**Product**
A tethered seabed crawler with four tracked flippers and a surround-vision head, for shallow water and for trials on land.

**Who needs it, and why**
- Marine research teams that survey harbours and gravelly shores, where wheeled vehicles stick.
- They also want to test all-round vision on dry ground with the same vehicle.

**Volume, cost and maker**
- Two a year.
- Build cost up to 60,000 euros each; tooling up to 10,000 euros in total.
- Our shop machines, welds, cuts sheet and prints plastics. Suppliers cast, forge, extrude, mould, plate and make circuit boards.

**Performance**
- Drive at 0.4 m/s or more.
- Climb a 30° slope, and hold there if the link is lost.
- Climb a 150 mm step.
- Flippers turn endlessly, a full turn within 8 s. One flipper alone can lift its end of the vehicle.
- Land: see and measure distance all round.
- Water: see the ground ahead, with light.
- Trim the weight in water by at least 50 N.

**Size and mass**
- With flippers stretched out: 1,000 mm long at most.
- Width: 850 mm at most.
- Mass: 49.3 kg with the head, for a two-person carry.

**Environment**
- Seawater, silt and gravel; 10 m depth. The head may come off for dives.

**Interfaces**
- Tether: 16 mm across, pulling up to 400 N.
- Console supply: 48 V, 1,200 W; tether contacts carry 50 A at the peak.
- The supply rail stays under 60 V DC (extra-low voltage), also when driving downhill.
- One lifting point for 1,100 N, used with the head off.
- Places for four thrusters, and a drive take-off at each front wheel for outer tracks, both to be added later.

## Design

**What the flippers and tracks must push**

Motors, gearing and frame add up to nearer 57 kg than 49.3 kg, so I size the drives on 560 N. A flipper that lifts its end alone carries 280 N at its idler, 153.5 mm from the hub: 43 N·m. A 30° slope asks 560 × sin 30° = 280 N from the four tracks together.

**Finding room for eight motors**

Each corner needs one motor to swing the flipper and one to drive its track. Both in line on the hub axis would be simplest, but the gearmotors are 192 and 156 mm long. That makes 348 mm, and half the body is 200 mm. Motors inside the flippers would need slip rings under water, because the flippers turn endlessly.

So the motors lie across the body, above the hubs, and toothed belts bring the power down. They sit back to back in four sealed tubes, two at each end. Eight separate cases would have sixteen ends to close; four tubes have eight. The swing tube is 60 × 2 mm, which leaves 2 mm all round its 52 mm gearheads. The track tube is 55 × 2.5 mm.

**Swing drive**

A 257:1 gearhead and a belt from 20 to 48 teeth give 617:1. The drive is rated 60 N·m at the flipper, with an 80 N·m peak.

- Gearhead: 60 / 2.4 = 25 N·m against its rated 30, and 80 / 2.4 = 33 N·m against 45 briefly.
- A blow on a flipper must not reach the gears. A tolerance ring inside the output shaft slips at 36 to 42 N·m, above the drive's peak and below the gearhead's limit. Both margins are under a tenth, so each clutch's slip has to be measured before it goes in.
- Belt: as the clutch slips, 42 N·m on the pinion's 25.5 mm pitch radius is 1,650 N. The belt has carbon cords for 2,000 N. The slack side's tension comes on top, so the preload has to be worked out before release.

An endless potentiometer sits on the output side of the clutch, so it still follows the flipper after a slip.

**Track drive**

A 32:1 gearhead and the same pulley sizes give 76.8:1. The drive wheel has 24 teeth of 19.25 mm pitch, so its pitch radius is 73.5 mm. With the flippers raised the crawler stands on the lugs round that wheel, 85 mm from its centre, so the rated 10 N·m gives 118 N per track and 470 N for four, against the 280 N needed. The 25 N·m peak asks 10.4 N·m of a gearhead good for 11. The driver's 7.5 A limit gives about that if the gearhead is 75% efficient, so the limit must be set from a measured torque. Each motor has a 0.12 N·m power-off brake: 0.12 × 76.8 / 0.085 = 108 N per track, or 434 N for four.

**One hub for two motions**

The track shaft runs in two 6004 bearings in a housing on the side plate. The flipper turns on that same shaft, and its swing pulley is its hollow hub. No wire enters the flipper.

For a hard landing I take half the weight on one flipper, three times over: 840 N, 102.5 mm outside the bearing. That is 86 N·m on a 20 mm shaft, or 110 MPa at the bearing and at the pulley's keyway beside it. As the clutch slips, the swing belt can add 1,650 N × 52 mm, another 86 N·m. That makes 220 MPa, which the keyway's edges about double, so the shaft is hardened 420 stainless, which yields above 1,000 MPa. It is hard-chromed against the sea. Of that arm, 5 mm is room for belt guards between body and flipper.

A flipper reaches about 226 mm, so with hubs 456 mm apart two that point at each other would pass with about 3 mm between them. Tightening the tracks can move each idler out by another 1.4 mm, which would leave almost nothing. So the hubs stand 466 mm apart. That leaves 13 mm, and still 10 mm with the tracks fully tightened.

**Track belt and tooling**

Bonding lugs to a plain belt would save a mould, but each belt has 51 lugs and every joint would be dragged through gravel. I mould rubber round an aramid ply instead, with the teeth inside and the lugs outside. This is the one moulded piece, and it takes the tooling money. An eccentric idler axle sets the tension.

**Frame and side plates**

At two a year a cast frame would need patterns. Sawn 6061 tube, nearly all of it 20 mm square, needs only a welding fixture. The cross rails are tapped and have 4 mm walls; the rest have 2 mm.

Each 10 mm side plate is laser-cut, then bored and drilled. It hangs on bolts and two dowels 104 mm apart, which take the flipper's torque. As the clutch slips that is 42 × 2.4 = 101 N·m, or 101 / 0.104 = 970 N each. A hard landing's 840 N at the hub can add 1,090 N: together 170 MPa on the rail's 2 mm wall, where 6061-T6 yields at 240. Shims from 0 to 2 mm absorb the welded frame's error. The motors' noses slide in the plates, each with its own jack screw, to tighten the belts.

**Keeping water out**

At 10 m the outside pressure is 0.1 MPa. Each output shaft has two lip seals rated for 3 bar, with grease between them. Each motor nose and housing cap has two O-rings squeezed 20%. The hub seals run on chromed 316 sleeves, which can be replaced without scrapping the shaft. Six zinc anodes protect the aluminium, and leak probes lie under every gearhead.

The electronics sit in a 110 mm tube across the frame. All seven sockets are in its left cap, which also carries the board tray, so no wire parts when the tube opens.

**Floats, head and cameras**

Four solid foam blocks of the covers' size would displace about 315 N of seawater, far more than the 50 N of trim asked for, and take away weight that the tracks need for grip. So the floats are flooded sheet-metal covers with twelve foam slabs, which can be removed or shifted 30 mm.

The head is made of flat and hot-bent acrylic panes. A formed dome would need a mould, and its curve would give the sensors no flat seat. Four 185° cameras sit on the corners. Two 270° rangefinders on the end slopes measure the ground ahead and behind. Their planes slope down at 45°, so from 740 mm up they meet level ground 740 mm out and miss what lies beyond. Two more therefore stand level on the roof, with their blind sides toward each other. They scan at 788 mm, 13 mm over the tops of the other two. The head is not watertight, so a sealed camera with a lamp stays on the front rail. It is 404 mm up and looks 30° down, so its axis meets the ground 700 mm ahead.

**Cables and supply**

The tether is clamped on the rear rail, and its strength member is spliced to the eye bolt. One lead runs to each motor tube. With every motor at its current limit the tether carries 46 A: 4 × (3.5 + 7.5) = 44 A for the motors, and 2 A for the rest. Above 52 V a 27 ohm resistor on the left cap burns off braking energy: 52² / 27 = 100 W, against an estimated 85 W returned on a 30° descent.

**Assembly and service**

The frame is welded and drilled first. At each end the left plate goes on, then the motor tubes and the axle tube, then the right plate. Belts and flippers follow, then the electronics, dive camera, harness, floats and head. Motors come out as cartridges, but the flipper and belts must come off first.

**Check against the brief**

- Build cost and tooling: not costed. Stock tube, laser-cut plates, standard bearings and a single moulded piece serve them. Quotes must show both before release.
- Speed: met, 0.49 m/s at 385°/s.
- 30° slope: met for drive force (470 N) and brakes (434 N) against 280 N, if all four tracks share it; sharing, grip and the brakes' closing when the link is lost are to be tested.
- 150 mm step: to be tested. The idler's centre rises to 238 mm.
- Flippers: met for speed and torque, 6 s a turn and 60 N·m against 43. Each turns endlessly, and two facing ones pass freely even with fully tightened tracks. Balance on one flipper is to be tested.
- View on land: met for the cameras, each of which covers over 180° of the horizon. Measuring distance all round is missed below 788 mm. At that height each level rangefinder covers 270°, and the other covers the 90° that it misses, which is to be tested. Anything lower passes under their scan, and the two sloping ones catch it only within 740 mm ahead and behind. Whether pairs of cameras, whose views overlap all round, can measure the rest is to be tested, as is what the flippers hide. If they can't, lower rangefinders must be added.
- View in water: to be tested.
- Trim: met with foam under 200 kg/m³ that keeps its volume at 10 m. 7.5 litres displace 75 N, which leaves 60 N.
- Length: met, 919 mm, or 922 mm with the tracks fully tightened.
- Width: met, 772 mm over the front hub bosses.
- Mass: missed, about 57 kg by estimate. Eight gearmotors alone weigh 9.6 kg. 7.7 kg, plus what the belt guards add, must come off: how far plates, wheels and frame can be thinned has to be worked out, and until then four people carry it.
- 10 m depth: to be tested, after a vacuum test of every case.
- Supply: met for the tether's contacts, 46 A of 50. That peak is 2,200 W, and whether the console can give it briefly is to be tested. Eight 150 W motors use the whole 1,200 W, so they can't all run at full rating with the head or dive camera on. Until the console proves good for more, the controller caps the total at 1,200 / 48 = 25 A.
- Rail under 60 V: to be tested downhill.
- Lifting: met. The eye bolt is rated 140 kg, or 1,370 N, and the cross rails see under 50 MPa, where welded 6061 yields at about 110.
- Tether pull: the frame holds 400 N, which puts at most 400 × 0.36 / 4 = 36 N·m on the rear cross rail, or under 40 MPa. The clamp is bored 14.5 mm to bite the 16 mm tether; its grip is to be tested.
- Additions: met for the places, with four thruster brackets and two front hub bosses. The left cap has no free socket for thrusters, so a place for one has to be found before release. A boss's 4 mm drive pin, 6.5 mm off centre, takes the rated 10 N·m at 122 MPa. The 25 N·m peak means about 305 MPa, too much for soft stainless, so the pin is hardened; that peak is to be tested.

Known weak spots: the timing belts run open, 22 mm above a hard floor. Flanges 3 mm higher than the belts turn wide stones away, but loose gravel can still get in. On land the belts can also draw in fingers, so each corner needs a guard that lets silt out; it adds weight. Openings that pass silt but no finger, strength against stones and a way to reach the jack screws have to be worked out. The flippers run 7.7 mm outside the swing pinions' screws to make room for it; 5 mm nearer to the body, under 3 mm would be left.

**Belt guards and weight saving still to be drawn**

The model below has neither of these changes yet. Both hold up its release, since plates, wheels and frame are cut to suit them.

design.py (build123d, millimetres) builds the pieces and their assembly, and ends with product, the parts list, where each made piece names the folder of its shop programs. Its other words: bodies: what moves as one, the first standing still; joins: how the copies of a body hold; joints: a tree, each at 0 in the pose drawn; flexible: thin and springy; couples: gears, screws, belts and cables; rolls: how it runs on the floor; cables: drawn only; order: each copy with the way it comes from, and how far; show: about six seconds of the product at work; along: threaded on before the wire is fixed; yearly: how many are made in a year; spec: the ratings, loads, sizes and flows of such a product; drives: what moves each axis; tolerances: datums, sizes and fits that matter, by piece. Part 1 of 5:

FILE: design.py
"""Tethered seabed crawler: four tracked flippers, an open frame, four floats and a surround-vision head."""

import math
from collections import namedtuple

from build123d import *


# ---------------------------------------------------------------- sizes: frame
BODY_X, BODY_Y, BODY_H = 200, 300, 410  # half width, half length, height
FRAME_Z, FRAME_H = 151, 225  # underside above the floor, height
BAR, BAR_WALL, TAPPED_WALL, END_RAIL_H = 20, 2, 4, 25  # square tube
ACCESS_D, VENT_D = 11, 5  # a bolt goes in through one wall of a tube and clamps the other; flood and drain holes
EDGE_BREAK = 0.3  # on cut edges that a hand meets, where the piece is too large to tumble
FRAME_TOP, BODY_TOP = FRAME_Z + FRAME_H, FRAME_Z + BODY_H
POST_X, POST_Y, MIDDLE_Y = BODY_X - BAR / 2, BODY_Y - BAR / 2, 50
INSIDE_X = BODY_X - BAR
TOP_RAIL_Y, TOP_RAIL_Z, TOP_RAIL_L = (POST_Y + MIDDLE_Y) / 2, FRAME_TOP - BAR / 2, POST_Y - MIDDLE_Y - BAR
STRINGER_X = 108
TIE_Z, TIE_H, TIE_T = 323, 23, 3
DECK_BOLT_X = 15  # for the tether clamp and the lifting plate
RAIL_L, RAIL_H, RAIL_W, RAIL_T, RAIL_Y = 400, 50, 25, 3, 298  # the black angle under each end
RAIL_BOLT_X, RAIL_BOLT_Y = 135, 288
STRIP_L, STRIP_H, STRIP_T, STRIP_DROP, STRIP_PITCH, STRIP_SCREWS = 256, 24, 4, 12, 36, 7
BUFFER_X, BUFFER_DROP, BUFFER_D, BUFFER_H, BUFFER_SEAT = 159, 22, 42, 10, 5
BEARER_Y, BEARER_T = 25, 8  # two bolted bars, with which the electronics housing drops out
LIFT_W, LIFT_T = 60, 10  # lifting plate between the floats, used with the head off
PARKING_Y = 31  # the blanking plug waits here while the head is on
CLAMP_W, CLAMP_H, CLAMP_SPLIT, CLAMP_GAP, CLAMP_SEAT, TETHER_D = 56, 68, 15, 3, 24, 16
CLAMP_BORE_D, CLAMP_GROOVE_D, CLAMP_GROOVE_W, CLAMP_GROOVES = 14.5, 17, 3, (2.5, 8.5, 14.5)  # four ribs bite into the tether's jacket
ANODE_D, ANODE_H, ANODE_SEAT, ANODE_AT = 28, 10, 7, (-100, 10)  # zinc, inside each side plate and on both end caps

# ---------------------------------------------------------------- sizes: drive modules
HUB_Y, HUB_Z = 233, 85
PLATE_X, PLATE_T = 225, 10
PLATE_FACE = PLATE_X + PLATE_T
PLATE_OUTLINE = [(-147, 210, 4), (-34, 210, 6), (-30, 160, 20), (0, 126, 40), (47, 38, 30), (47, -57, 44), (-147, -15, 10)]  # outward, up, radius; from the hub
MOUNT_Y, MOUNT_STEPS = (110, 150, 190), (0, 13, 31)  # three mounting heights
SPACER_BAR_L, DOWEL_Y, DOWEL_D, DOWEL_L, DOWEL_IN_RAIL = 116, (98, 202), 6, 35, 4  # two dowels take the flipper's torque off the bolts
MODULE_SHIM = 1  # under each spacer bar: chosen from 0 to 2 in steps of 0.5, it takes the welded frame's error out of the plates' spacing
BELT_PITCH, BELT_W, BELT_LAND, BELT_BACK = 8, 20, 0.69, 1.55  # round-tooth 8M belt
BELT_TOOTH = [(0.9, 3.1), (1.8, 2.6), (2.4, 1.5), (2.6, 0.5), (3.2, 0)]
Gap = namedtuple("Gap", "depth root flank tip")  # between two teeth: its depth, the root's radius, the flanks' lean and the tips' radius
HTD_GAP = Gap(3.6, 2.63, 7, 0.98)  # HTD 8M, ISO 13050
PINION_TEETH, PULLEY_TEETH = 20, 48
PULLEY_W, PULLEY_WEB, PULLEY_RIM_R, DRAIN_R, DRAIN_D = 22, 4, 54, 49, 8
GUARD_D, GUARD_T, GUARD_BORE_D = 132, 1.5, 84  # the large pulleys' flanges stand 3 over the belts' backs, so that stones meet metal
PINION_FLANGE_D, PINION_FLANGE_T, PINION_RECESS_D = 56, 1.5, 34
PINION_R, PULLEY_R = (n * BELT_PITCH / math.tau - BELT_LAND for n in (PINION_TEETH, PULLEY_TEETH))
PINION_W = PULLEY_W + 2 * PINION_FLANGE_T
Key = namedtuple("Key", "b length shaft hub")
SMALL_KEY, LARGE_KEY = Key(4, 25, 2.5, 1.8), Key(6, 20, 3.5, 2.8)  # DIN 6885 A; as the clutch slips 220 MPa on hardened steel, and 135 in the pinion
SLEEVE_KEYWAY = SMALL_KEY._replace(b=SMALL_KEY.b + 0.06)  # DIN 6885 sliding fit, D10: the clutch sleeve is hardened after broaching, and goes on over its key unseen
SHORT_KEYS = [key._replace(length=16) for key in (SMALL_KEY, LARGE_KEY)]  # at the track's peak 100 and 50 MPa
# A planetary gearhead: diameter, length and ratio, its pilot and the recess for that, the circle, angle, size and depth of the threads in its face, and the leak probe's thickness under it.
Gearhead = namedtuple("Gearhead", "d length ratio pilot_d pilot recess pcd angle thread thread_l probe_t")
SWING_GEAR = Gearhead(52, 92, 257, 32, 3, 3.2, 40, 30, 5, 10, 1.5)  # four stages, for 30 N m and 45 briefly
TRACK_GEAR = Gearhead(42, 56, 32, 25, 2, 2.5, 34, 0, 4, 12, 3)  # two stages, for 7.5 N m and 11 briefly
# A motor tube: diameter and wall, the seat of a nose, that nose's flange and screws, and the round that the flange is milled from.
Tube = namedtuple("Tube", "d wall seat_d seat_l flange_l bolt round_d")
SWING_TUBE, TRACK_TUBE = Tube(60, 2, 57, 24, 74, (30, 23), 91), Tube(55, 2.5, 51, 47, 70, (28, 21), 85)
# A drive: the belt's teeth and lean from upright, the pulleys' inner face, the nose's length and the angle of its wire way, the gearhead and its tube,
# the output shaft's journal and the play that comes off it, the keys of gearhead and pinion, the recess for the pinion's screw, which sinks it where the swing belt passes,
# and the reserve by which the middle of the nose's travel lies further from the hub than the nose of an unstretched belt.
Drive = namedtuple("Drive", "name teeth lean pulley_x nose_l wire gear tube journal play gear_key pinion_key recess reserve")
SWING = Drive("Swing", 86, 30.5, 273.5, 67, 240, SWING_GEAR, SWING_TUBE, 24, 0.04, SMALL_KEY, LARGE_KEY, 3, 1.5)  # journal e6, as the clutch swells it by 0.02
TRACK = Drive("Track", 75, 43, 247.5, 56, 225, TRACK_GEAR, TRACK_TUBE, 20, 0.02, *SHORT_KEYS, 6, 0)  # journal f6
TAKE_UP = 2  # each nose slides so far each way from the middle of its travel, with its tube, to tighten its own belt
JACK_U, JACK_W, JACK_T, JACK_END, JACK_BOLT_V = -57, 12, 10, 9, 15  # a bar with one jack screw for each nose
TUBE_HALF = PLATE_FACE - 0.5  # the noses seat on the side plates, not on the tube
BOSS_D, BOSS_L, BOSS_PROUD, BOSS_ANGLES = 24, 14, 8.5, (0, 90)  # on a motor tube, for its socket and its test plug
PROBE, PROBE_AT = (12, 6, 3), 10  # leak probes: under each gearhead, so far behind its face, and at both ends of the electronics housing
CORD, CORD_GROOVE_W, CORD_GROOVE_DEPTH = 2, 2.7, 1.6  # O-rings, squeezed 20 %
NOSE_D, NOSE_FLANGE_R, NOSE_SLOT_W, NOSE_GRIP, NOSE_GROOVES = 54, 6, 6, 7, (3, 8)
NOSE_ROOM_D, NOSE_CBORE_D, GEAR_SCREW_HEAD = 38, 7.5, 4  # the gearhead's screws lie inside, behind the seals, with their heads beyond the bush
ADAPTER_D, ADAPTER_PLAY, ADAPTER_IN, NOSE_WEB = 50, 0.02, 11, 4  # the swing gearhead's screws lie outside the bearing's seat, so it sits on an adapter, which is spigoted into the nose
ADAPTER_SEAT, ADAPTER_NOTCH_W, ADAPTER_THREAD_L = 12, 10, 9.5  # their heads are sunk in notches
NOSE_SEALS, LIP_GRIP = 2, 0.2  # one behind the other, with grease between them; how far a lip is stretched
WIRE_R, WIRE_D, WIRE_REACH, WIRE_DEPTH = TRACK_GEAR.pcd / 2, 4, 1.8, 6  # reaches past the gearhead's rim, drains a leak to the probe, and takes the potentiometer's leads
GEAR_SHAFT_D, GEAR_SHAFT_L = 12, 31
CARRIER_D, CARRIER_L, CARRIER_DEEP = 16, 4, 21  # the planet carrier, which the gearhead's bearings hold
MOTOR_D, MOTOR_L, BRAKE_D, BRAKE_L, ENCODER_D, ENCODER_L = 40, 71, 36, 20, 32, 9
POT_L, POT_BORE_D, POT_ROTOR_D, POT_FLAT = 9, 26, 29, 12.2
CLUTCH_D, CLUTCH_BORE_D, CLUTCH_L, CLUTCH_FROM = 19, 21, 22, 8  # the swing's slip clutch: a tolerance ring on a hardened sleeve, inside the output shaft
CLUTCH_STRIP, CLUTCH_WAVES, CLUTCH_SQUEEZE = 0.4, 16, 0.15
Ball = namedtuple("Ball", "bore outside width inner")
MAIN = Ball(20, 42, 12, 27)  # 6004, stainless, in the hubs and the noses; each lies in grease behind lip seals
MAIN_SEAT, SEAL_SEAT, SEAL_W = MAIN.outside / 2 - 0.01, MAIN.outside / 2 + 0.02, 7  # radii: warmed, the seat grips the outer ring, which slides through the seal's
CLIP_T, CLIP_GROOVE_D, CLIP_GROOVE_W, CLIP_ROOM = 1.75, 44.5, 1.85, 3  # DIN 472
SHAFT_CLIP_T, SHAFT_GROOVE_D, SHAFT_GROOVE_W = 1.2, 19, 1.3  # DIN 471: holds an output shaft against the water's pressure
SHAFT_CLIP_BACK, SHAFT_CLIP_LUG, SHAFT_CLIP_HOLE, SHAFT_CLIP_GAP = 2.6, 4, 2, 3.6
TAIL_BUSH_GRIP = 0.02  # ISO 3547: the bush is sold oversize, and takes its size from a seat of H7
TAIL_BUSH_WALL, TAIL_BUSH_L = 1.5, 15  # as the clutch slips it bears 2.1 kN or 6 MPa, and the nose's bearing 3.9 kN of its 5
SLEEVE_FROM, SLEEVE_BORE_D, STUB_D, OUTPUT_LAND_D = 4, GEAR_SHAFT_D + 0.04, 18, 19.95  # output shaft; the bearing slides over the seals' land
TAIL_BUSH_END = SLEEVE_FROM + TAIL_BUSH_L
POT_AT = TAIL_BUSH_END + NOSE_WEB + GEAR_SCREW_HEAD
RELIEF_D, RELIEF_FROM, RELIEF_W = 16.5, 22, 3  # the track output shaft's keyway runs out into this groove
HOUSING_X, HOUSING_END, HOUSING_D, HOUSING_FLANGE_D, HOUSING_FLANGE_T, HOUSING_PCD = 150, 246.5, 50, 80, 9, 68
HUB_SPAN, HUB_CAP_D = 61, 45  # between the hub's bearings; the sealing cap in its inner end
SHOULDER_D, COLLAR_D, SHAFT_MIDDLE_D = 36, 25, 24  # what bears on outer rings, on inner rings, and between them
AXLE_TUBE_D, AXLE_TUBE_SCREW_X = 53, 200
PINION_WASHER, WASHERS = (6.6, 22, 2), {4: (4.3, 9, 0.8), 5: (5.3, 10, 1)}  # DIN 440 and ISO 7089

# ---------------------------------------------------------------- sizes: flippers
FLIPPER_X, FLIPPER_W, FLIPPER_T, FLIPPER_L = 307, 56, 4, 153.5  # the length at which the belt is taut
FLIPPER_GAP = FLIPPER_W - 2 * FLIPPER_T
FLIPPER_FACE = FLIPPER_X + FLIPPER_W
TRACK_PITCH, TRACK_TEETH, WHEEL_TEETH, IDLER_TEETH = 19.25, 38, 24, 20  # teeth inside the belt drive it, and guide it between the plates
TRACK_GAP, TOOTH_PLAY = Gap(6.2, 5.2, 15, 1.5), 0.6  # the play lets silt out
BAND_T, PLY_T, PLY_W = 3, 0.8, 52  # a ply of aramid cords lies in the middle of the band, on the pitch line
RIDGE_W = 1.5  # between the teeth, ridges in the mould carry the ply and leave their grooves
WHEEL_R, IDLER_R = (n * TRACK_PITCH / math.tau - BAND_T / 2 for n in (WHEEL_TEETH, IDLER_TEETH))
WHEEL_W, TOOTH_H = 45, TRACK_GAP.depth - TOOTH_PLAY
WHEEL_X = FLIPPER_X + (FLIPPER_W - WHEEL_W) / 2
WHEEL_RIM, WHEEL_WEB, WHEEL_HUB_D, WHEEL_HUB_L, WHEEL_HOLE_D = 2.5, 4, 34, 20.5, 30
IDLER_RIM, IDLER_WEB, IDLER_HUB_D, IDLER_HOLE_D = 4, 6, 28, 22
LUG_H, LUG_W, LUG_ROOT, LUG_TIP, LUG_BEND, LUG_PITCH, LUGS = 10, 52, 6, 3, 5, 11.2, 17
BAR_T, BAR_SPACING, SECTORS, FIRST_BARS = 11, 40, 3, 109
PLATE_DROP = 2  # a plate's edge lies just inside the band, beside the ends of its teeth
TIE_RODS, TIE_ROD_D = [(62, 54), (100, 51)], 8
SLIDE_FROM, SLIDE_TO, SLIDE_INNER, SLIDE_PLAY, SLIDE_W = 48, 112, 43, 2.5, FLIPPER_GAP - 0.5
AXLE_D, AXLE_THROW, AXLE_TURN, AXLE_PIN_R, AXLE_PIN_D = 16, 2, 45, 7.5, 3  # eccentric idler axle at mid travel: a pin spanner moves it 1.4 each way
BUSH_OD, BUSH_L, BUSH_FLANGE_D, BUSH_T = 18, 12, 24, 1
SLEEVE_L, SEAL_SLEEVE_L = 15.5, 9  # sleeves on the track shaft, bedded in sealant; the hub seals run on them
LAND_D, LEAD_IN_D, LEAD_IN, SEAL_BACK = 26, 23.4, 30, 1  # their chromed land, its cone to DIN 3760, and the room between a seal and its bearing
HUB_BEARING_X = TRACK.pulley_x - SEAL_SLEEVE_L - MAIN.width
INNER_BEARING_X = HUB_BEARING_X - HUB_SPAN
SWING_BEARING_X = TRACK.pulley_x + PULLEY_W + SLEEVE_L
OUTER_BEARING_X = WHEEL_X + WHEEL_HUB_L + SEAL_SLEEVE_L
STACK_END = OUTER_BEARING_X + MAIN.width + SEAL_SLEEVE_L
SHAFT_X, SHAFT_L = INNER_BEARING_X + 0.5, STACK_END - INNER_BEARING_X - 1
SWING_HUB_D, SWING_PCD, SWING_PILOT_D = 74, 63, 52
CUP_D, CUP_FLANGE_D, CUP_FLANGE_T, CUP_PCD, CUP_L = 48, 66, 4, 57, FLIPPER_FACE - OUTER_BEARING_X + SEAL_W + SEAL_BACK
HUB_BOSS_D, HUB_BOSS_L, HUB_BOSS_PCD, HUB_BOSS_CBORE, COLLAR_L, DRIVE_PIN_R, DRIVE_PIN_D = 56, 22, 42, 7, 1, 6.5, 4
END_WASHER_D, END_WASHER_T = 40, 3

POD_D, POD_WALL, POD_HALF, POD_SEAT_D, POD_X, POD_Z = 110, 3, 160, 105, 16, 234  # set to the right, so that the left cap's plugs come off inside the frame
MOUTH_D, MOUTH_L, MOUTH_LEAN = 106.4, 8.5, 15  # the O-rings pass the screws' holes untouched, and are then squeezed by a cone
CAP_FLANGE, CAP_SPIGOT, CAP_FLOOR, CAP_RECESS_D, CAP_GROOVES, CAP_SCREW_IN = 3, 23, 12, 88, (2.5, 7.5), 5
CAP_FACE = POD_HALF + CAP_FLANGE
PORT_R, PORT_PITCH, LOCK_PITCH = 33.5, 1.5, 1
# Every socket is in the left cap, which carries the tray, so that no wire has to part when the housing opens. Angles from the rear, over the top.
PORTS = {"rear swing": 35, "tether": 90, "front swing": 145, "front track": 195, "rear track": 345, "head": 245, "gyro": 295}
# A wet-mate connector: its thread in the wall, its hexagon, the locking sleeve's thread, the plug's arm, and its rings of contacts.
Shell = namedtuple("Shell", "port hexagon lock arm_d arm_l contacts")
LEAD_SHELL = Shell(16, 22, 20, 10, 19, [(5.1, 13, 335, 1.2), (2.7, 8, 360, 1.2)])
TETHER_SHELL = Shell(20, 27, 24, 13, 17, [(3.2, 2, 360, 4), (6.8, 12, 330, 1.2)])  # too large for any other plug
SOCKET_HEX_H, SOCKET_SEAT, SOCKET_H, PLUG_RIM, LOCK_H = 3, 7.5, 14, 1.5, 10.8
DUMP, DUMP_AT, DUMP_BOLT = (21, 16, 5), (0, -11), 5  # the brake resistor, inside the left cap, which cools it
SADDLE_X, SADDLE_T, SADDLE_W, SADDLE_CLAMP_Y, SADDLE_GAP, SADDLE_EAR, SADDLE_CROWN, SADDLE_TOP_W = 117, 20, 148, 66, 1, 18, 61, 64
GYRO_D, GYRO_H, GYRO_BOLT_Y, GYRO_SEAT = 56, 28, 22, 22
TRAY_W, TRAY_T, TRAY_TAB, TRAY_R, TRAY_SCREW_Z, TRAY_NECK = 80, 2, 17, 2, 11, (14, 38)  # the neck passes between the sockets
TRAY_END = CAP_FACE - CAP_FLOOR
GUIDE_D, GUIDE_T, GUIDE_VENT_D, GUIDE_VENT_Z = POD_D - 2 * POD_WALL - 0.6, 3, 30, -20  # a disc on the tray's free end leads it into the tube, and carries it there
GUIDE_X = POD_HALF - CAP_SPIGOT - GUIDE_T - 1
BOARD_W, BOARD_T, DRIVER_L, CONTROLLER_L, BOARDS_X, DRIVER_X, STANDOFF_H, STANDOFF_D = 76, 1.6, 96, 66, -3, 83, 8, 4.2

# ---------------------------------------------------------------- sizes: dive camera, in the front channel
DIVE_D, DIVE_FLATS, DIVE_L, DIVE_DOME_D, DIVE_GLAND = 50, 48, 56, 26, (14, 12)
LAMPS, LAMP_D, LAMP_PCD, LAMP_SUNK = 6, 7, 37, 1.5  # a ring of LEDs round the dome
DIVE_AT, DIVE_TILT = (10, 28), 30  # its face, ahead of and over the middle of the rail's top; it looks down at the ground and the front flippers
DIVE_SCREWS, DIVE_THREAD_L = (10, 28), 7  # behind its face, in each flat
STIRRUP_T, STIRRUP_R = 2, 2
STIRRUP_CHEEK = [(-BAR / 2, 0, 0), (BAR / 2, 0, 0), (BAR / 2, 49, 12), (-22, 49, 7), (-22, 32, 7), (-BAR / 2, 14, 7)]  # forward, up, radius

# ---------------------------------------------------------------- sizes: floats
SHEET_T, SHEET_CORNER_R, CHANNEL = 1, 1, 39  # wall; its free corners; half the channel between the floats
FLOAT_SHIM = WASHERS[4][2]  # washers on the inner end wall, chosen to suit the welded frame and stuck on beforehand
FLOAT_W, FLOAT_L = BODY_X - CHANNEL, POST_Y - MIDDLE_Y + BAR + 2 * SHEET_T + FLOAT_SHIM
FLOAT_X, FLOAT_Y, FLOAT_H = (BODY_X + CHANNEL) / 2, TOP_RAIL_Y - FLOAT_SHIM / 2, BODY_TOP - FRAME_TOP
LID_T, LID_R, LID_SPIGOT, LID_SKIN, LID_RIM, LID_RIB, LID_POCKET_R, LID_PLAY, LID_VENT_D = 12, 10, 15, 3, 8, 14, 12, 0.3, 4  # underside and vents
WALL_H, LID_SCREW_Z, LID_END_SCREWS, LID_SIDE_SCREWS = FLOAT_H - LID_T, FLOAT_H - 22, (-60, 0, 60), (-55, 55)
BRACKET_X, BRACKET_BOLT, BRACKET_Z = 155, 14, 362
FLOAT_BOLT_X = (70, BRACKET_X - BRACKET_BOLT, BRACKET_X + BRACKET_BOLT)
BRACKET_H, BRACKET_RIB, BRACKET_DEEP, BRACKET_WING, BRACKET_BASE, BRACKET_HOLE = 78, 18, 20, 39, 6, 32
FOAM, FOAM_SLABS, FOAM_BOLT_Y, TRIM_STEP, FOAM_STRIP = (150, 170, 25), 3, 60, 30, (150, 30, 2)

# ---------------------------------------------------------------- sizes: vision head (the hood's sizes are inside)
PANE_T, PANE_BEND_R, SEAM = 3, 6, 0.3
HOOD_X, HOOD_Y, SKIRT_H, ROOF_RISE = BODY_X - PANE_T, BODY_Y - PANE_T, 99, 68
APEX_H, CORNER_CUT, ROOF_SLOPE = 54, 60, 45
ROOF_H = SKIRT_H + ROOF_RISE
FACET_RUN = CORNER_CUT / (SKIRT_H - APEX_H)
ROOF_CORNER = FACET_RUN * (ROOF_H - APEX_H) - 2 * ROOF_RISE
FACET_SLOPE = math.atan2(math.sqrt(2), FACET_RUN)
SLOPE_L, FACET_L = ROOF_RISE * math.sqrt(2), (ROOF_H - APEX_H) / math.sin(FACET_SLOPE)
BEND_SETBACK = PANE_BEND_R * math.tan(math.radians(ROOF_SLOPE / 2))
END_RIB_X, SIDE_RIB_Y, RIB_W = 80, 100, 22
HOOD_SCREW_Y, HOOD_SCREW_Z, HOOD_BLOCK = 215, 17, (24, 22, 12)
ROOF_HOLE, GROMMET_HOLE, FLOOR_HOLE, CAMERA_LEAD_D = (108, 178), 12, (60, 0), 5
CAMERA_AT, CAMERA, CAMERA_BOLT, CAMERA_FOOT = 44, (31, 33), 9, (36, 30, 3)  # up the facet from its point; side, length
CAMERA_PLUG, CAMERA_SEAM, SEAM_W = [(5, 0), (5, 8), (4, 9), (4, 18), (3, 22)], 5, 0.6  # the plug's outline; the end covers' seams
LENS_RINGS, LENS_FLUTES = [(15.5, 5.5, 7), (16.5, 20, 8)], 24  # iris and focus: radius, place and length of their grips
LENS = [(13, 0), (13, 4), (15.5, 4), (15.5, 14), (14, 14), (14, 18), (16.5, 18), (16.5, 30), (15, 30), (15, 41), (22, 47), (27, 47), (27, 57), (23, 57)]
SCANNER_AT, SCANNER_BASE, SCANNER_WINDOW, SCANNER_CAP, SCANNER_BOLT, SCANNER_FOOT = 52, (56, 38), (46, 40, 28), (48, 14), 22, (64, 5)
ROOF_SCANNER_X = 94  # two stand level on the roof, and scan over the two on the end slopes
SCANNER_SEAM, SCANNER_LID, SCANNER_BACK = 11, (38, 1.5), (26, 6, 26)  # over its metal foot; the raised top; the lamps' and lead's cover
SWITCH_BOX, SWITCH_Y, SWITCH_BOLT_X = (132, 70, 34), -238, 25
HUB_BOX, HUB_BOX_AT, CONVERTER_BOX, CONVERTER_AT = (44, 36, 18), (130, -110), (40, 60, 16), (168, 150)

# ---------------------------------------------------------------- holes and sections
BASE = (Align.CENTER, Align.CENTER, Align.MIN)
UP, DOWN, SIGNS = (0, 0, 1), (0, 0, -1), (-1, 1)
PITCH = {3: 0.5, 4: 0.7, 5: 0.8, 6: 1, 8: 1.25, 16: PORT_PITCH, 20: PORT_PITCH}
CLEAR = {3: 3.4, 4: 4.5, 5: 5.5, 6: 6.6, 8: 9}
Bore = namedtuple("Bore", "at along d depth tap tap_depth reamed", defaults=(None, None, False))  # depth: of the full diameter


def tapped(at, along, d, depth):
    """A thread of that depth; its core hole goes three pitches deeper."""
    return Bore(at, along, round(d - PITCH[d], 2), depth + 3 * PITCH[d], d, depth)


def drill(holes):
    """Drills the holes, with the drill's point, in the part that is being built."""
    cutters = []
    for h in holes:
        r = h.d / 2
        mouth = [(h.tap / 2, 0), (h.tap / 2, h.tap_depth), (r, h.tap_depth)] if h.tap else [(r, 0)]
        cutters.append(Plane(h.at, z_dir=h.along) * Solid.revolve(section([(0, 0), *mouth, (r, h.depth), (0, h.depth + 0.6 * r)]), 360, Axis.Z))
    add(cutters, mode=Mode.SUBTRACT)


def chamfered(profile):
    """The corners (r, z) of a turned section; a third number breaks that corner."""
    points = []
    for before, (r, z, *cut), after in zip(profile[-1:] + profile[:-1], profile, profile[1:] + profile[:1]):
        for other in (before, after) if cut else ():
            share = cut[0] / math.dist((r, z), other[:2])
            points.append((r + (other[0] - r) * share, z + (other[1] - z) * share))
        points += [] if cut else [(r, z)]
    return points


def section(profile):
    return Face(Wire.make_polygon([(r, 0, z) for r, z in chamfered(profile)]))


def turned(profile, holes=()):
    with BuildPart() as piece:
        revolve(section(profile), Axis.Z)
        if holes:
            drill(holes)
    return piece.part


def ring(bore, outside, length, edge=0.3):
    return [(bore / 2, 0, edge), (outside / 2, 0, edge), (outside / 2, length, edge), (bore / 2, length, edge)]


def cord_grooves(seat_d, play, starts):
    top, floor = seat_d / 2 - play, seat_d / 2 - CORD_GROOVE_DEPTH
    return [p for z in starts for p in ((top, z), (floor, z), (floor, z + CORD_GROOVE_W), (top, z + CORD_GROOVE_W))]


def polar(r, angle):
    return r * math.cos(math.radians(angle)), r * math.sin(math.radians(angle))


def bolt_circle(d, count, start=0):
    return [polar(d / 2, start + 360 * k / count) for k in range(count)]


def corners_of(x, y):
    return [(u * x, v * y) for u in SIGNS for v in SIGNS]


def rounded(corners):
    """A flat outline from corners (x, y, radius)."""
    with BuildSketch() as outline:
        Polygon(*[c[:2] for c in corners], align=None)
        for x, y, radius in corners:
            if radius:
                fillet(outline.vertices().sort_by_distance((x, y, 0))[0], radius)
    return outline.sketch


def stadium(r1, r2, span):
    """The outline round two wheels, at the origin and at x = span."""
    lean = math.degrees(math.acos((r1 - r2) / span))
    (x1, y1), (x2, y2) = polar(r1, lean), polar(r2, lean)
    with BuildSketch() as outline:
        with BuildLine():
            Line((x1, y1), (span + x2, y2))
            ThreePointArc((span + x2, y2), (span + r2, 0), (span + x2, -y2))
            Line((span + x2, -y2), (x1, -y1))
            ThreePointArc((x1, -y1), (-r1, 0), (x1, y1))
        make_face()
    return outline.sketch


def loop_length(r1, r2, span):
    a = math.asin((r1 - r2) / span)
    return 2 * span * math.cos(a) + r1 * (math.pi + 2 * a) + r2 * (math.pi - 2 * a)


def on_loop(r1, r2, span, s):
    """The point s along a belt, clockwise from the start of its upper run, and the way out of it in degrees."""
    a = math.asin((r1 - r2) / span)
    run, wrap, s = span * math.cos(a), r2 * (math.pi - 2 * a), s % loop_length(r1, r2, span)
    if s < run:
        centre, r, out, along = 0, r1, math.pi / 2 - a, s
    elif s < run + wrap:
        centre, r, out, along = span, r2, math.pi / 2 - a - (s - run) / r2, 0
    elif s < 2 * run + wrap:
        centre, r, out, along = span, r2, a - math.pi / 2, s - run - wrap
    else:
        centre, r, out, along = 0, r1, a - math.pi / 2 - (s - 2 * run - wrap) / r1, 0
    return centre + r * math.cos(out) + along * math.sin(out), r * math.sin(out) - along * math.cos(out), math.degrees(out)


def belt_span(drive):
    """The centre distance at which the stock belt is taut."""
    span = 200
    for _ in range(20):
        span += (drive.teeth * BELT_PITCH - loop_length(PULLEY_R + BELT_LAND, PINION_R + BELT_LAND, span)) / 2
    return round(span, 1)


def pinion_at(drive):
    """Outward and up from the hub."""
    return tuple(round(v, 2) for v in polar(belt_span(drive), 90 + drive.lean))


def slot_at(drive):
    """The middle of a nose's travel."""
    u, v = pinion_at(drive)
    return u - drive.reserve, v


def belt_run(drive):
    """The teeth by which a belt has run on from the middle of its wrap, with the drive wheel in mesh with the track."""
    return (SWING.lean - drive.lean) * PULLEY_TEETH / 360 % 1


def stub_length(drive):
    return PINION_W - drive.recess - 0.5


def nose_tip(drive):
    return drive.pulley_x - PINION_FLANGE_T - 0.5


def gear_face(drive):
    return nose_tip(drive) - drive.nose_l


def gap_flank(r, gap):
    """One side of a gap on +X in a rim of radius r: the root's centre, the ends of the straight flank, the tip's centre and its end."""
    root, way, side = Vector(r - gap.depth + gap.root, 0), Vector(polar(1, gap.flank)), Vector(polar(1, 90 + gap.flank))
    foot, reach = root + side * (gap.root + gap.tip), r + 0.05 - gap.tip  # the tips' radii run out just above the rim
    run = math.sqrt(reach ** 2 - foot.dot(side) ** 2) - foot.dot(way)
    tip = foot + way * run
    return root, root + side * gap.root, tip - side * gap.tip, tip, tip * (1 + gap.tip / reach)


def tooth_gaps(r, teeth, gap):
    _, low, high, _, end = gap_flank(r, gap)
    with BuildSketch() as one:
        with BuildLine():
            RadiusArc((r - gap.depth, 0), low, gap.root)
            Line(low, high)
            RadiusArc(high, end, -gap.tip)
            Polyline(end, end * (1 + 1 / r), (r + 2, 0))
            mirror(about=Plane.XZ)
        make_face()
    with BuildSketch() as gaps:
        with PolarLocations(0, teeth):
            add(one.sketch)
    return gaps.sketch


def keyway(key, bore, length):
    Box(bore / 2 + key.hub, key.b, length, align=(Align.MIN, Align.CENTER, Align.MIN), mode=Mode.SUBTRACT)


def key_seat(key, shaft_d, z):
    """The keyway's floor, in the shaft's side toward +X."""
    return Plane((shaft_d / 2 - key.shaft, 0, z), x_dir=UP, z_dir=(1, 0, 0))


def key_slot(key, shaft_d, z):
    with BuildSketch(key_seat(key, shaft_d, z)) as slot:
        SlotOverall(key.length, key.b)
    return slot.sketch


# ---------------------------------------------------------------- frame
Member = namedtuple("Member", "axis length w h wall holes")  # w lies along the next axis


def wall_bolt(at, along, across=BAR):
    """The holes for an M6 bolt that goes into a tube at at, and clamps the far wall."""
    return [Bore(at, along, CLEAR[6], across), Bore(at, along, ACCESS_D, BAR_WALL + 1)]


def vent(at, along):
    return Bore(at, along, VENT_D, TAPPED_WALL + 1)


MODULE_HOLES = [*[h for s in SIGNS for y in MOUNT_Y for h in wall_bolt((-BAR / 2, s * y, 0), (1, 0, 0))],  # drilled once the frame is welded, in line from side to side
                *[Bore((BAR / 2, s * y, 0), (-1, 0, 0), DOWEL_D + 0.05, BAR_WALL + 3, reamed=True) for s in SIGNS for y in DOWEL_Y]]
SIDE_RAIL_HOLES = [*MODULE_HOLES, *[h for s in SIGNS for h in wall_bolt((0, s * BEARER_Y, BAR / 2), DOWN)], vent((0, 0, -BAR / 2), UP)]
CROSS_RAIL_HOLES = [*[tapped((x, BAR / 2, 0), (0, -1, 0), 4, 8) for x in (0, *[s * x for s in SIGNS for x in FLOAT_BOLT_X])],
                    *[tapped((s * DECK_BOLT_X, 0, BAR / 2), DOWN, 4, 8) for s in SIGNS], vent((0, 0, -BAR / 2), UP)]
CORNER_POST = Member("Z", FRAME_H, BAR, BAR, BAR_WALL, [])
MIDDLE_POST_Z = FRAME_Z + (FRAME_H + BAR) / 2
MIDDLE_POST = Member("Z", FRAME_H - BAR, BAR, BAR, BAR_WALL, [Bore((BAR / 2, 0, TIE_Z - MIDDLE_POST_Z), (-1, 0, 0), 3.3, 6), vent((-BAR / 2, 0, VENT_D + 2 - (FRAME_H - BAR) / 2), (1, 0, 0))])
END_RAIL = Member("X", 2 * INSIDE_X, BAR, END_RAIL_H, BAR_WALL, [*[h for s in SIGNS for h in wall_bolt((s * RAIL_BOLT_X, RAIL_BOLT_Y - POST_Y, END_RAIL_H / 2), DOWN, END_RAIL_H)],
                                                                 vent((0, -BAR / 2, VENT_D - END_RAIL_H / 2), (0, 1, 0))])
SIDE_RAIL = Member("Y", 2 * (BODY_Y - BAR), BAR, BAR, BAR_WALL, SIDE_RAIL_HOLES)
TOP_RAIL = Member("Y", TOP_RAIL_L, BAR, BAR, BAR_WALL, [vent((0, 0, -BAR / 2), UP)])
CROSS_RAIL = Member("X", 2 * INSIDE_X, BAR, BAR, TAPPED_WALL, CROSS_RAIL_HOLES)
STRINGER = Member("Y", 2 * BODY_Y, BAR, BAR, BAR_WALL, [])


def make_member(member):
    with BuildPart() as tube:
        with BuildSketch({"X": Plane.YZ, "Y": Plane.ZX, "Z": Plane.XY}[member.axis]):
            Rectangle(member.w, member.h)
            Rectangle(member.w - 2 * member.wall, member.h - 2 * member.wall, mode=Mode.SUBTRACT)
        extrude(amount=member.length / 2, both=True)
        if member.holes:
            drill(member.holes)
    return tube.part


def make_corner_post():
    return make_member(CORNER_POST)


def make_middle_post():
    return make_member(MIDDLE_POST)


def make_lower_end_rail():
    return make_member(END_RAIL)


def make_lower_side_rail():
    return make_member(SIDE_RAIL)


def make_top_rail():
    return make_member(TOP_RAIL)


def make_cross_rail():
    return make_member(CROSS_RAIL)


def make_stringer():
    with BuildPart() as tube:
        add(make_member(STRINGER))
        chamfer(tube.faces().filter_by(Plane.XZ).edges(), EDGE_BREAK)
    return tube.part


BEARER_HOLES = [*[tapped((s * POST_X, 0, BEARER_T), DOWN, 6, BEARER_T + 2) for s in SIGNS], *[Bore((s * SADDLE_X, 0, BEARER_T), DOWN, CLEAR[6], BEARER_T) for s in SIGNS]]


def make_housing_bearer():
    with BuildPart() as bar:
        Box(2 * BODY_X, BAR, BEARER_T, align=BASE)
        drill(BEARER_HOLES)
    return bar.part


def make_post_tie():
    with BuildPart() as tie:
        with BuildSketch():
            RectangleRounded(2 * MIDDLE_Y + BAR, TIE_H, 2)
            with GridLocations(2 * MIDDLE_Y, 0, 2, 1):
                Circle(CLEAR[4] / 2, mode=Mode.SUBTRACT)
        extrude(amount=TIE_T)
    return tie.part


STRIP_X = [STRIP_PITCH * (k - STRIP_SCREWS // 2) for k in range(STRIP_SCREWS)]
LOWER_RAIL_HOLES = [*[Bore((x, 0, STRIP_DROP), (0, 1, 0), CLEAR[8], RAIL_T + 1) for x in STRIP_X],
                    *[Bore((s * BUFFER_X, 0, BUFFER_DROP), (0, 1, 0), CLEAR[6], RAIL_T + 1) for s in SIGNS],
                    *[Bore((s * RAIL_BOLT_X, RAIL_Y - RAIL_BOLT_Y, 0), UP, CLEAR[6], RAIL_T + 1) for s in SIGNS]]


def make_lower_rail():
    with BuildPart() as rail:
        with BuildSketch(Plane.YZ):
            Polygon((0, 0), (RAIL_W, 0), (RAIL_W, RAIL_T), (RAIL_T, RAIL_T), (RAIL_T, RAIL_H), (0, RAIL_H), align=None)
        extrude(amount=RAIL_L / 2, both=True)
        chamfer(rail.faces().filter_by(Plane.YZ).edges(), EDGE_BREAK)
        drill(LOWER_RAIL_HOLES)
    return rail.part


def make_rubbing_strip():
    with BuildPart() as strip:
        with BuildSketch():
            RectangleRounded(STRIP_L, STRIP_H, 4)
            with GridLocations(STRIP_PITCH, 0, STRIP_SCREWS, 1):
                Circle(CLEAR[8] / 2, mode=Mode.SUBTRACT)
        extrude(amount=STRIP_T)
    return strip.part


LIFT_HOLES = [tapped((0, 0, LIFT_T), DOWN, 8, LIFT_T + 3), tapped((0, PARKING_Y, LIFT_T), DOWN, LEAD_SHELL.port, LIFT_T + 3),
              *[Bore((x * DECK_BOLT_X, y * MIDDLE_Y, LIFT_T), DOWN, CLEAR[4], LIFT_T + 1) for x in SIGNS for y in SIGNS]]


def make_lifting_plate():
    with BuildPart() as plate:
        with BuildSketch():
            RectangleRounded(LIFT_W, 2 * MIDDLE_Y + BAR + 4, 6)
        extrude(amount=LIFT_T)
        drill(LIFT_HOLES)
    return plate.part


CLAMP_BASE_HOLES = [Bore((s * DECK_BOLT_X, 0, BAR / 2), (0, 1, 0), CLEAR[4], CLAMP_SPLIT) for s in SIGNS]
CLAMP_CAP_HOLES = [Bore((s * DECK_BOLT_X, CLAMP_GAP, BAR / 2), (0, 1, 0), CLEAR[4], CLAMP_SEAT) for s in SIGNS]


def clamp_grooves(y):
    with Locations(*[(0, y, z) for z in CLAMP_GROOVES]):
        Cylinder(CLAMP_GROOVE_D / 2, CLAMP_GROOVE_W, align=BASE, mode=Mode.SUBTRACT)


def tether_base_outline():
    with BuildSketch() as block:
        Rectangle(CLAMP_W, CLAMP_SPLIT, align=(Align.CENTER, Align.MIN))
        with Locations((0, CLAMP_SPLIT + CLAMP_GAP / 2)):
            Circle(CLAMP_BORE_D / 2, mode=Mode.SUBTRACT)
    return block.sketch


def make_tether_clamp_base():
    with BuildPart() as base:
        extrude(tether_base_outline(), BAR)
        clamp_grooves(CLAMP_SPLIT + CLAMP_GAP / 2)
        drill(CLAMP_BASE_HOLES)
    return base.part


CLAMP_TOP = CLAMP_H - CLAMP_SPLIT
CLAMP_CBORE_D = 10


def tether_cap_outline():
    with BuildSketch() as arch:
        with Locations((0, CLAMP_GAP)):
            Rectangle(CLAMP_W, CLAMP_TOP - CLAMP_W / 2 - CLAMP_GAP, align=(Align.CENTER, Align.MIN))
        with Locations((0, CLAMP_TOP - CLAMP_W / 2)):
            Circle(CLAMP_W / 2)
        with Locations((0, CLAMP_GAP)):
            Rectangle(CLAMP_W, CLAMP_W, align=(Align.CENTER, Align.MAX), mode=Mode.SUBTRACT)
        with Locations((0, CLAMP_GAP / 2)):
            Circle(CLAMP_BORE_D / 2, mode=Mode.SUBTRACT)
    return arch.sketch


def make_tether_clamp_cap():
    with BuildPart() as cap:
        extrude(tether_cap_outline(), BAR)
        clamp_grooves(CLAMP_GAP / 2)
        drill(CLAMP_CAP_HOLES)
        with Locations(*[Plane((s * DECK_BOLT_X, CLAMP_SEAT, BAR / 2), z_dir=(0, 1, 0)) for s in SIGNS]):
            Cylinder(CLAMP_CBORE_D / 2, CLAMP_TOP, align=BASE, mode=Mode.SUBTRACT)
    return cap.part


# ---------------------------------------------------------------- drive modules
MOUNT_V = FRAME_Z + BAR / 2 - HUB_Z
PLATE_EDGE = PLATE_OUTLINE[0][0]
PLATE_TUBE_PLAY, PLATE_HUB_D = 0.4, HOUSING_D + 0.05
HUB_BOLTS = bolt_circle(HOUSING_PCD, 6)
JACK_V, JACK_SPAN = (pinion_at(SWING)[1] + pinion_at(TRACK)[1]) / 2, pinion_at(SWING)[1] - pinion_at(TRACK)[1]
JACK_L = round(JACK_SPAN + 2 * JACK_END)
JACK_BOLTS = [(JACK_U, JACK_V + s * JACK_BOLT_V) for s in SIGNS]
PLATE_HOLES = [*[Bore((*at, PLATE_T), DOWN, CLEAR[5], PLATE_T + 1) for at in HUB_BOLTS],
               *[tapped((y - HUB_Y, MOUNT_V - step, PLATE_T), DOWN, 6, PLATE_T + 2) for y in MOUNT_Y for step in MOUNT_STEPS],
               *[Bore((y - HUB_Y, MOUNT_V - step, PLATE_T), DOWN, DOWEL_D + 0.05, PLATE_T + 3, reamed=True) for y in DOWEL_Y for step in MOUNT_STEPS],
               *[tapped((slot_at(d)[0] + u, slot_at(d)[1] + v, PLATE_T), DOWN, 5, PLATE_T + 2) for d in (SWING, TRACK) for u, v in corners_of(*d.tube.bolt)],
               *[tapped((*at, PLATE_T), DOWN, 5, PLATE_T + 2) for at in (*JACK_BOLTS, ANODE_AT)],
               *[tapped((PLATE_EDGE, slot_at(d)[1], PLATE_T / 2), (1, 0, 0), 5, slot_at(d)[0] - PLATE_EDGE - d.tube.d / 2 + 1) for d in (SWING, TRACK)]]


def tube_slot(drive, stock=0):
    with BuildSketch() as slot:
        with Locations(slot_at(drive)):
            SlotCenterToCenter(2 * TAKE_UP, drive.tube.d + PLATE_TUBE_PLAY - 2 * stock)
    return slot.sketch


def make_side_plate():
    with BuildPart() as plate:
        with BuildSketch():
            add(rounded(PLATE_OUTLINE[::-1]))
            add([tube_slot(SWING), tube_slot(TRACK)], mode=Mode.SUBTRACT)
            Circle(PLATE_HUB_D / 2, mode=Mode.SUBTRACT)
        extrude(amount=PLATE_T)
        drill(PLATE_HOLES)
    return plate.part


JACK_BAR_HOLES = [*[Bore((0, s * JACK_BOLT_V, JACK_T / 2), DOWN, CLEAR[5], JACK_T + 1) for s in SIGNS],
                  *[tapped((JACK_W / 2, s * JACK_SPAN / 2, 0), (-1, 0, 0), 5, JACK_W + 2) for s in SIGNS]]


def make_jack_bar():
    with BuildPart() as bar:
        Box(JACK_W, JACK_L, JACK_T)
        drill(JACK_BAR_HOLES)
    return bar.part


SPACER_BAR_H = PLATE_X - BODY_X - MODULE_SHIM
SPACER_BAR_HOLES = [*[Bore((y - MOUNT_Y[1], 0, SPACER_BAR_H), DOWN, CLEAR[6], SPACER_BAR_H) for y in MOUNT_Y],
                    *[Bore((y - MOUNT_Y[1], 0, SPACER_BAR_H), DOWN, DOWEL_D - 0.02, SPACER_BAR_H + 3, reamed=True) for y in DOWEL_Y]]

def make_spacer_bar():
    with BuildPart() as bar:
        Box(SPACER_BAR_L, BAR, SPACER_BAR_H, align=BASE)
        drill(SPACER_BAR_HOLES)
    return bar.part


def make_module_shim():
    with BuildPart() as shim:
        with BuildSketch():
            Rectangle(SPACER_BAR_L, BAR)
            with Locations(*[hole.at[:2] for hole in SPACER_BAR_HOLES]):
                Circle(CLEAR[6] / 2, mode=Mode.SUBTRACT)
        extrude(amount=MODULE_SHIM)
    return shim.part


def sealed_tube(d, wall, half, seat_d, seat_l, mouth):
    """A tube whose ends are bored for O-rings; mouth leads from an end to the seat, as radius and depth."""
    end = [(d / 2 - wall, seat_l + 1), (seat_d / 2, seat_l), *mouth[::-1], (d / 2, 0, 0.6 if wall > 2 else EDGE_BREAK)]
    return [*[(r, depth - half, *cut) for r, depth, *cut in end], *[(r, half - depth, *cut) for r, depth, *cut in end[::-1]]]


def tube_profile(tube):
    return sealed_tube(tube.d, tube.wall, TUBE_HALF, tube.seat_d, tube.seat_l, [(tube.seat_d / 2 + 0.7, 0), (tube.seat_d / 2, 2.5)])


def tube_holes(tube):
    return [Bore((*polar(tube.d / 2, a), 0), (*polar(-1, a), 0), BOSS_D + 0.1, 8) for a in BOSS_ANGLES]


TUBE_BOSS = [(0, 0), (BOSS_D / 2, 0, 0.5), (BOSS_D / 2, BOSS_L, 0.5), (0, BOSS_L)]
TUBE_BOSS_HOLES = [tapped((0, 0, BOSS_L), DOWN, LEAD_SHELL.port, BOSS_L + 3)]


def make_motor_tube():
    return turned(tube_profile(TRACK_TUBE), tube_holes(TRACK_TUBE))


def make_swing_motor_tube():
    return turned(tube_profile(SWING_TUBE), tube_holes(SWING_TUBE))


def make_tube_boss():
    return turned(TUBE_BOSS, TUBE_BOSS_HOLES)


def nose_spigot(drive):
    return PLATE_FACE - gear_face(drive)


def bearing_at(drive):
    return drive.nose_l - NOSE_SEALS * SEAL_W - CLIP_ROOM - MAIN.width


def clipped_seat(end, at):
    """A bore from its mouth at end: the seal's seat, the circlip's groove, and the seat of a bearing that stands on at."""
    clip = at + MAIN.width
    return [(SEAL_SEAT, end, 0.5), (SEAL_SEAT, clip + CLIP_GROOVE_W), (CLIP_GROOVE_D / 2, clip + CLIP_GROOVE_W), (CLIP_GROOVE_D / 2, clip), (MAIN_SEAT, clip), (MAIN_SEAT, at)]


def nose_start(drive):
    return TAIL_BUSH_END - ADAPTER_IN if drive is SWING else 0


def nose_floor(drive):
    return TAIL_BUSH_END + NOSE_WEB if drive is SWING else TAIL_BUSH_END


def nose_grooves(drive):
    return [nose_start(drive) + z for z in NOSE_GROOVES]


def bush_seat(drive):
    """The bore for the output shaft's bush, and the recess for the gearhead's pilot."""
    gear, bush, lip = drive.gear, drive.journal / 2 + TAIL_BUSH_WALL, (drive.journal + TAIL_BUSH_WALL) / 2
    return [(bush, TAIL_BUSH_END, 0.4), (bush, SLEEVE_FROM), (lip, SLEEVE_FROM), (lip, gear.recess), (gear.pilot_d / 2, gear.recess), (gear.pilot_d / 2, 0, 0.5)]


def nose_profile(drive):  # from the gearhead's face
    tube, start, floor, end, spigot = drive.tube, nose_start(drive), nose_floor(drive), drive.nose_l, nose_spigot(drive)
    seat, web = tube.seat_d / 2 - 0.05, drive.journal / 2 + TAIL_BUSH_WALL
    rear = [(web, floor, 0.4), (web, TAIL_BUSH_END, 0.3), (ADAPTER_D / 2, TAIL_BUSH_END), (ADAPTER_D / 2, start, 0.5)] if drive is SWING else bush_seat(drive)
    return [(seat, start, 1), *cord_grooves(tube.seat_d, 0.05, nose_grooves(drive)), (seat, spigot), (tube.round_d / 2, spigot), (tube.round_d / 2, spigot + NOSE_GRIP),
            (NOSE_D / 2, spigot + NOSE_GRIP), (NOSE_D / 2, end, 0.5), *clipped_seat(end, bearing_at(drive)), (NOSE_ROOM_D / 2, bearing_at(drive)), (NOSE_ROOM_D / 2, floor), *rear]


def gear_bolts(gear):
    return bolt_circle(gear.pcd, 4, gear.angle)


FLOOR_BOLTS = gear_bolts(TRACK_GEAR)  # through a nose's floor, into the track's gearhead or the swing's adapter


def wire_way(drive, turn=0):
    return [polar(r, drive.wire + turn) for r in (WIRE_R, (drive.gear.d - WIRE_D) / 2 + WIRE_REACH)]


def cut_wire_way(ends, length):
    with Locations(ends[0]):
        Cylinder(WIRE_D / 2, length, align=BASE, mode=Mode.SUBTRACT)
    extrude(slot_between(ends, WIRE_D), WIRE_DEPTH, UP, mode=Mode.SUBTRACT)


def slot_between(ends, width, z=0):
    with BuildSketch(Plane.XY.offset(z)) as slot:
        SlotArc(Edge.make_line(*ends), width)
    return slot.sketch


def nose_flange(tube):
    with BuildSketch() as flange:
        RectangleRounded(tube.flange_l, tube.d, NOSE_FLANGE_R)
        with Locations(*corners_of(*tube.bolt)):
            SlotCenterToCenter(2 * TAKE_UP, NOSE_SLOT_W, mode=Mode.SUBTRACT)
    return flange.sketch


def make_nose(drive):
    """Plugs a motor tube, and carries the gearmotor, the output shaft's bearing and the lip seals."""
    with BuildPart() as nose:
        revolve(section(nose_profile(drive)), Axis.Z)
        extrude(nose_flange(drive.tube), drive.nose_l, mode=Mode.INTERSECT)
        with Locations(*[(*at, bearing_at(drive)) for at in FLOOR_BOLTS]):
            CounterBoreHole(CLEAR[4] / 2, NOSE_CBORE_D / 2, bearing_at(drive) - nose_floor(drive))
        cut_wire_way(wire_way(drive), nose_floor(drive))
    return nose.part


ADAPTER_R = (ADAPTER_D - ADAPTER_PLAY) / 2
ADAPTER = [(ADAPTER_R, 0, 0.3), (ADAPTER_R, TAIL_BUSH_END, 0.5), *bush_seat(SWING)]
ADAPTER_HOLES = [tapped((*at, TAIL_BUSH_END), DOWN, 4, ADAPTER_THREAD_L) for at in FLOOR_BOLTS]
ADAPTER_NOTCHES = list(zip(bolt_circle(ADAPTER_D + ADAPTER_NOTCH_W, 4, SWING_GEAR.angle), gear_bolts(SWING_GEAR)))
ADAPTER_WAYS = [wire_way(SWING, turn) for turn in range(0, 360, 90)]  # one of them meets the nose's, whichever way it goes in


def make_gearhead_adapter():
    with BuildPart() as adapter:
        revolve(section(ADAPTER), Axis.Z)
        for ends in ADAPTER_NOTCHES:
            extrude(slot_between(ends, ADAPTER_NOTCH_W, ADAPTER_SEAT), TAIL_BUSH_END, UP, mode=Mode.SUBTRACT)
        with Locations(*gear_bolts(SWING_GEAR)):
            Hole(CLEAR[SWING_GEAR.thread] / 2)
        for ends in ADAPTER_WAYS:
            cut_wire_way(ends, TAIL_BUSH_END)
        drill(ADAPTER_HOLES)
    return adapter.part


def make_swing_nose():
    return make_nose(SWING)


def make_track_nose():
    return make_nose(TRACK)


SLEEVE_FLOOR, JOURNAL_TO, POT_SEAT_TO = GEAR_SHAFT_L + 0.5, TAIL_BUSH_END + 0.5, POT_AT + POT_L + 0.5
CLUTCH_SLEEVE = [(SLEEVE_BORE_D / 2, SLEEVE_FROM, 0.4), (CLUTCH_BORE_D / 2 - 0.15, SLEEVE_FROM, 0.3), (CLUTCH_BORE_D / 2 - 0.15, CLUTCH_FROM, 0.2), (CLUTCH_D / 2, CLUTCH_FROM),
                 (CLUTCH_D / 2, SLEEVE_FLOOR, 0.4), (SLEEVE_BORE_D / 2, SLEEVE_FLOOR, 0.4)]  # pressed home: its end seats on the floor of the output shaft's bore


def gear_key_at(drive):
    return SLEEVE_FROM + drive.gear_key.length / 2 + 1


def journal_d(drive):
    return drive.journal - drive.play


def land_from(drive):
    return bearing_at(drive) + MAIN.width + SHAFT_GROOVE_W


def output_profile(drive):  # from the gearhead's face
    stub, end, r, land = drive.nose_l + 0.5, drive.nose_l + 0.5 + stub_length(drive), MAIN.bore / 2, OUTPUT_LAND_D / 2
    bore, collar = (CLUTCH_BORE_D / 2, POT_BORE_D / 2) if drive is SWING else (SLEEVE_BORE_D / 2, COLLAR_D / 2)
    relief = [] if drive is SWING else [(bore, RELIEF_FROM + RELIEF_W), (RELIEF_D / 2, RELIEF_FROM + RELIEF_W), (RELIEF_D / 2, RELIEF_FROM), (bore, RELIEF_FROM)]
    groove = [(r, bearing_at(drive) + MAIN.width), (SHAFT_GROOVE_D / 2, bearing_at(drive) + MAIN.width), (SHAFT_GROOVE_D / 2, land_from(drive))]
    return [(0, SLEEVE_FLOOR), (bore, SLEEVE_FLOOR), *relief, (bore, SLEEVE_FROM, 0.4), (journal_d(drive) / 2, SLEEVE_FROM, 0.5), (journal_d(drive) / 2, JOURNAL_TO), (collar, JOURNAL_TO, 0.3),
            (collar, bearing_at(drive), 0.3), (r, bearing_at(drive)), *groove, (land, land_from(drive)), (land, stub, 0.3), (STUB_D / 2, stub), (STUB_D / 2, end, 0.4), (0, end)]


def output_key_at(drive):
    return drive.nose_l + 0.5 + stub_length(drive) / 2


def output_holes(drive):
    return [tapped((0, 0, drive.nose_l + 0.5 + stub_length(drive)), DOWN, 6, 12)]


def make_output_shaft(drive):
    with BuildPart() as shaft:
        revolve(section(output_profile(drive)), Axis.Z)
        extrude(key_slot(drive.pinion_key, STUB_D, output_key_at(drive)), STUB_D, mode=Mode.SUBTRACT)
        if drive is SWING:
            with Locations((POT_FLAT, 0, 0)):
                Box(POT_BORE_D, POT_BORE_D, POT_SEAT_TO, align=(Align.MIN, Align.CENTER, Align.MIN), mode=Mode.SUBTRACT)  # drives the potentiometer
        else:
            keyway(drive.gear_key, GEAR_SHAFT_D, RELIEF_FROM)
        drill(output_holes(drive))
    return shaft.part


def make_clutch_sleeve():
    with BuildPart() as sleeve:
        revolve(section(CLUTCH_SLEEVE), Axis.Z)
        keyway(SLEEVE_KEYWAY, GEAR_SHAFT_D, SLEEVE_FLOOR)
    return sleeve.part


def make_swing_output_shaft():
    return make_output_shaft(SWING)


def make_track_output_shaft():
    return make_output_shaft(TRACK)


HOUSING_L, HOUSING_FLANGE_AT = HOUSING_END - HOUSING_X, PLATE_X - HOUSING_FLANGE_T - HOUSING_X
HOUSING_SPIGOT_R, HUB_SEATS = HOUSING_D / 2 - 0.1, (INNER_BEARING_X - HOUSING_X, HUB_BEARING_X - HOUSING_X)
HUB_HOUSING = [(HUB_CAP_D / 2, 0, 0.5), (HOUSING_SPIGOT_R, 0, 1), (HOUSING_SPIGOT_R, HOUSING_FLANGE_AT), (HOUSING_FLANGE_D / 2, HOUSING_FLANGE_AT, 0.5),
               (HOUSING_FLANGE_D / 2, PLATE_X - HOUSING_X, 0.5), (HOUSING_D / 2, PLATE_X - HOUSING_X), (HOUSING_D / 2, HOUSING_L, 1), (SEAL_SEAT, HOUSING_L, 0.5),
               (SEAL_SEAT, HOUSING_L - SEAL_W), (MAIN_SEAT, HOUSING_L - SEAL_W), (MAIN_SEAT, HUB_SEATS[1]), (SHOULDER_D / 2, HUB_SEATS[1]), (SHOULDER_D / 2, HUB_SEATS[0] + MAIN.width + 0.2),
               (MAIN_SEAT, HUB_SEATS[0] + MAIN.width + 0.2), (MAIN_SEAT, HUB_SEATS[0]), (SEAL_SEAT, HUB_SEATS[0]), (SEAL_SEAT, SEAL_W, 0.5), (HUB_CAP_D / 2, SEAL_W)]
# The hub is filled with grease through the holes for the axle tube's screws, which go in with thread sealant.
HUB_HOUSING_HOLES = [*[tapped((*at, PLATE_X - HOUSING_X), DOWN, 5, HOUSING_FLANGE_T + 2) for at in HUB_BOLTS],
                     *[tapped((s * HOUSING_D / 2, 0, AXLE_TUBE_SCREW_X - HOUSING_X), (-s, 0, 0), 5, 9) for s in SIGNS]]


def make_hub_housing():
    return turned(HUB_HOUSING, HUB_HOUSING_HOLES)


AXLE_TUBE_HALF = PLATE_X - HOUSING_FLANGE_T - 0.5
AXLE_TUBE_HOLES = [Bore((AXLE_TUBE_D / 2, 0, 0), (-1, 0, 0), VENT_D, AXLE_TUBE_D),  # floods and drains it
                   *[Bore((0, AXLE_TUBE_D / 2, s * AXLE_TUBE_SCREW_X), (0, -1, 0), CLEAR[5], AXLE_TUBE_D) for s in SIGNS]]


def make_axle_tube():
    with BuildPart() as tube:
        with BuildSketch():
            Circle(AXLE_TUBE_D / 2)
            Circle(HOUSING_D / 2, mode=Mode.SUBTRACT)
        extrude(amount=AXLE_TUBE_HALF, both=True)
        drill(AXLE_TUBE_HOLES)
    return tube.part


SHAFT_MIDDLE = (INNER_BEARING_X + MAIN.width - SHAFT_X, HUB_BEARING_X - SHAFT_X)
TRACK_SHAFT = [(0, 0), (MAIN.bore / 2, 0, 0.5), (MAIN.bore / 2, SHAFT_MIDDLE[0]), (SHAFT_MIDDLE_D / 2, SHAFT_MIDDLE[0], 0.3), (SHAFT_MIDDLE_D / 2, SHAFT_MIDDLE[1], 0.3),
               (MAIN.bore / 2, SHAFT_MIDDLE[1]), (MAIN.bore / 2, SHAFT_L, 0.5), (0, SHAFT_L)]
SHAFT_KEYS = (TRACK.pulley_x + PULLEY_W / 2 - SHAFT_X, WHEEL_X + WHEEL_HUB_L / 2 - SHAFT_X)
TRACK_SHAFT_HOLES = [tapped((0, 0, 0), UP, 6, 18), tapped((0, 0, SHAFT_L), DOWN, 6, 18), Bore((-DRIVE_PIN_R, 0, SHAFT_L), DOWN, DRIVE_PIN_D, 5)]


def make_track_shaft():
    with BuildPart() as shaft:
        revolve(section(TRACK_SHAFT), Axis.Z)
        for z in SHAFT_KEYS:
            extrude(key_slot(LARGE_KEY, MAIN.bore, z), MAIN.bore, mode=Mode.SUBTRACT)
        drill(TRACK_SHAFT_HOLES)
    return shaft.part
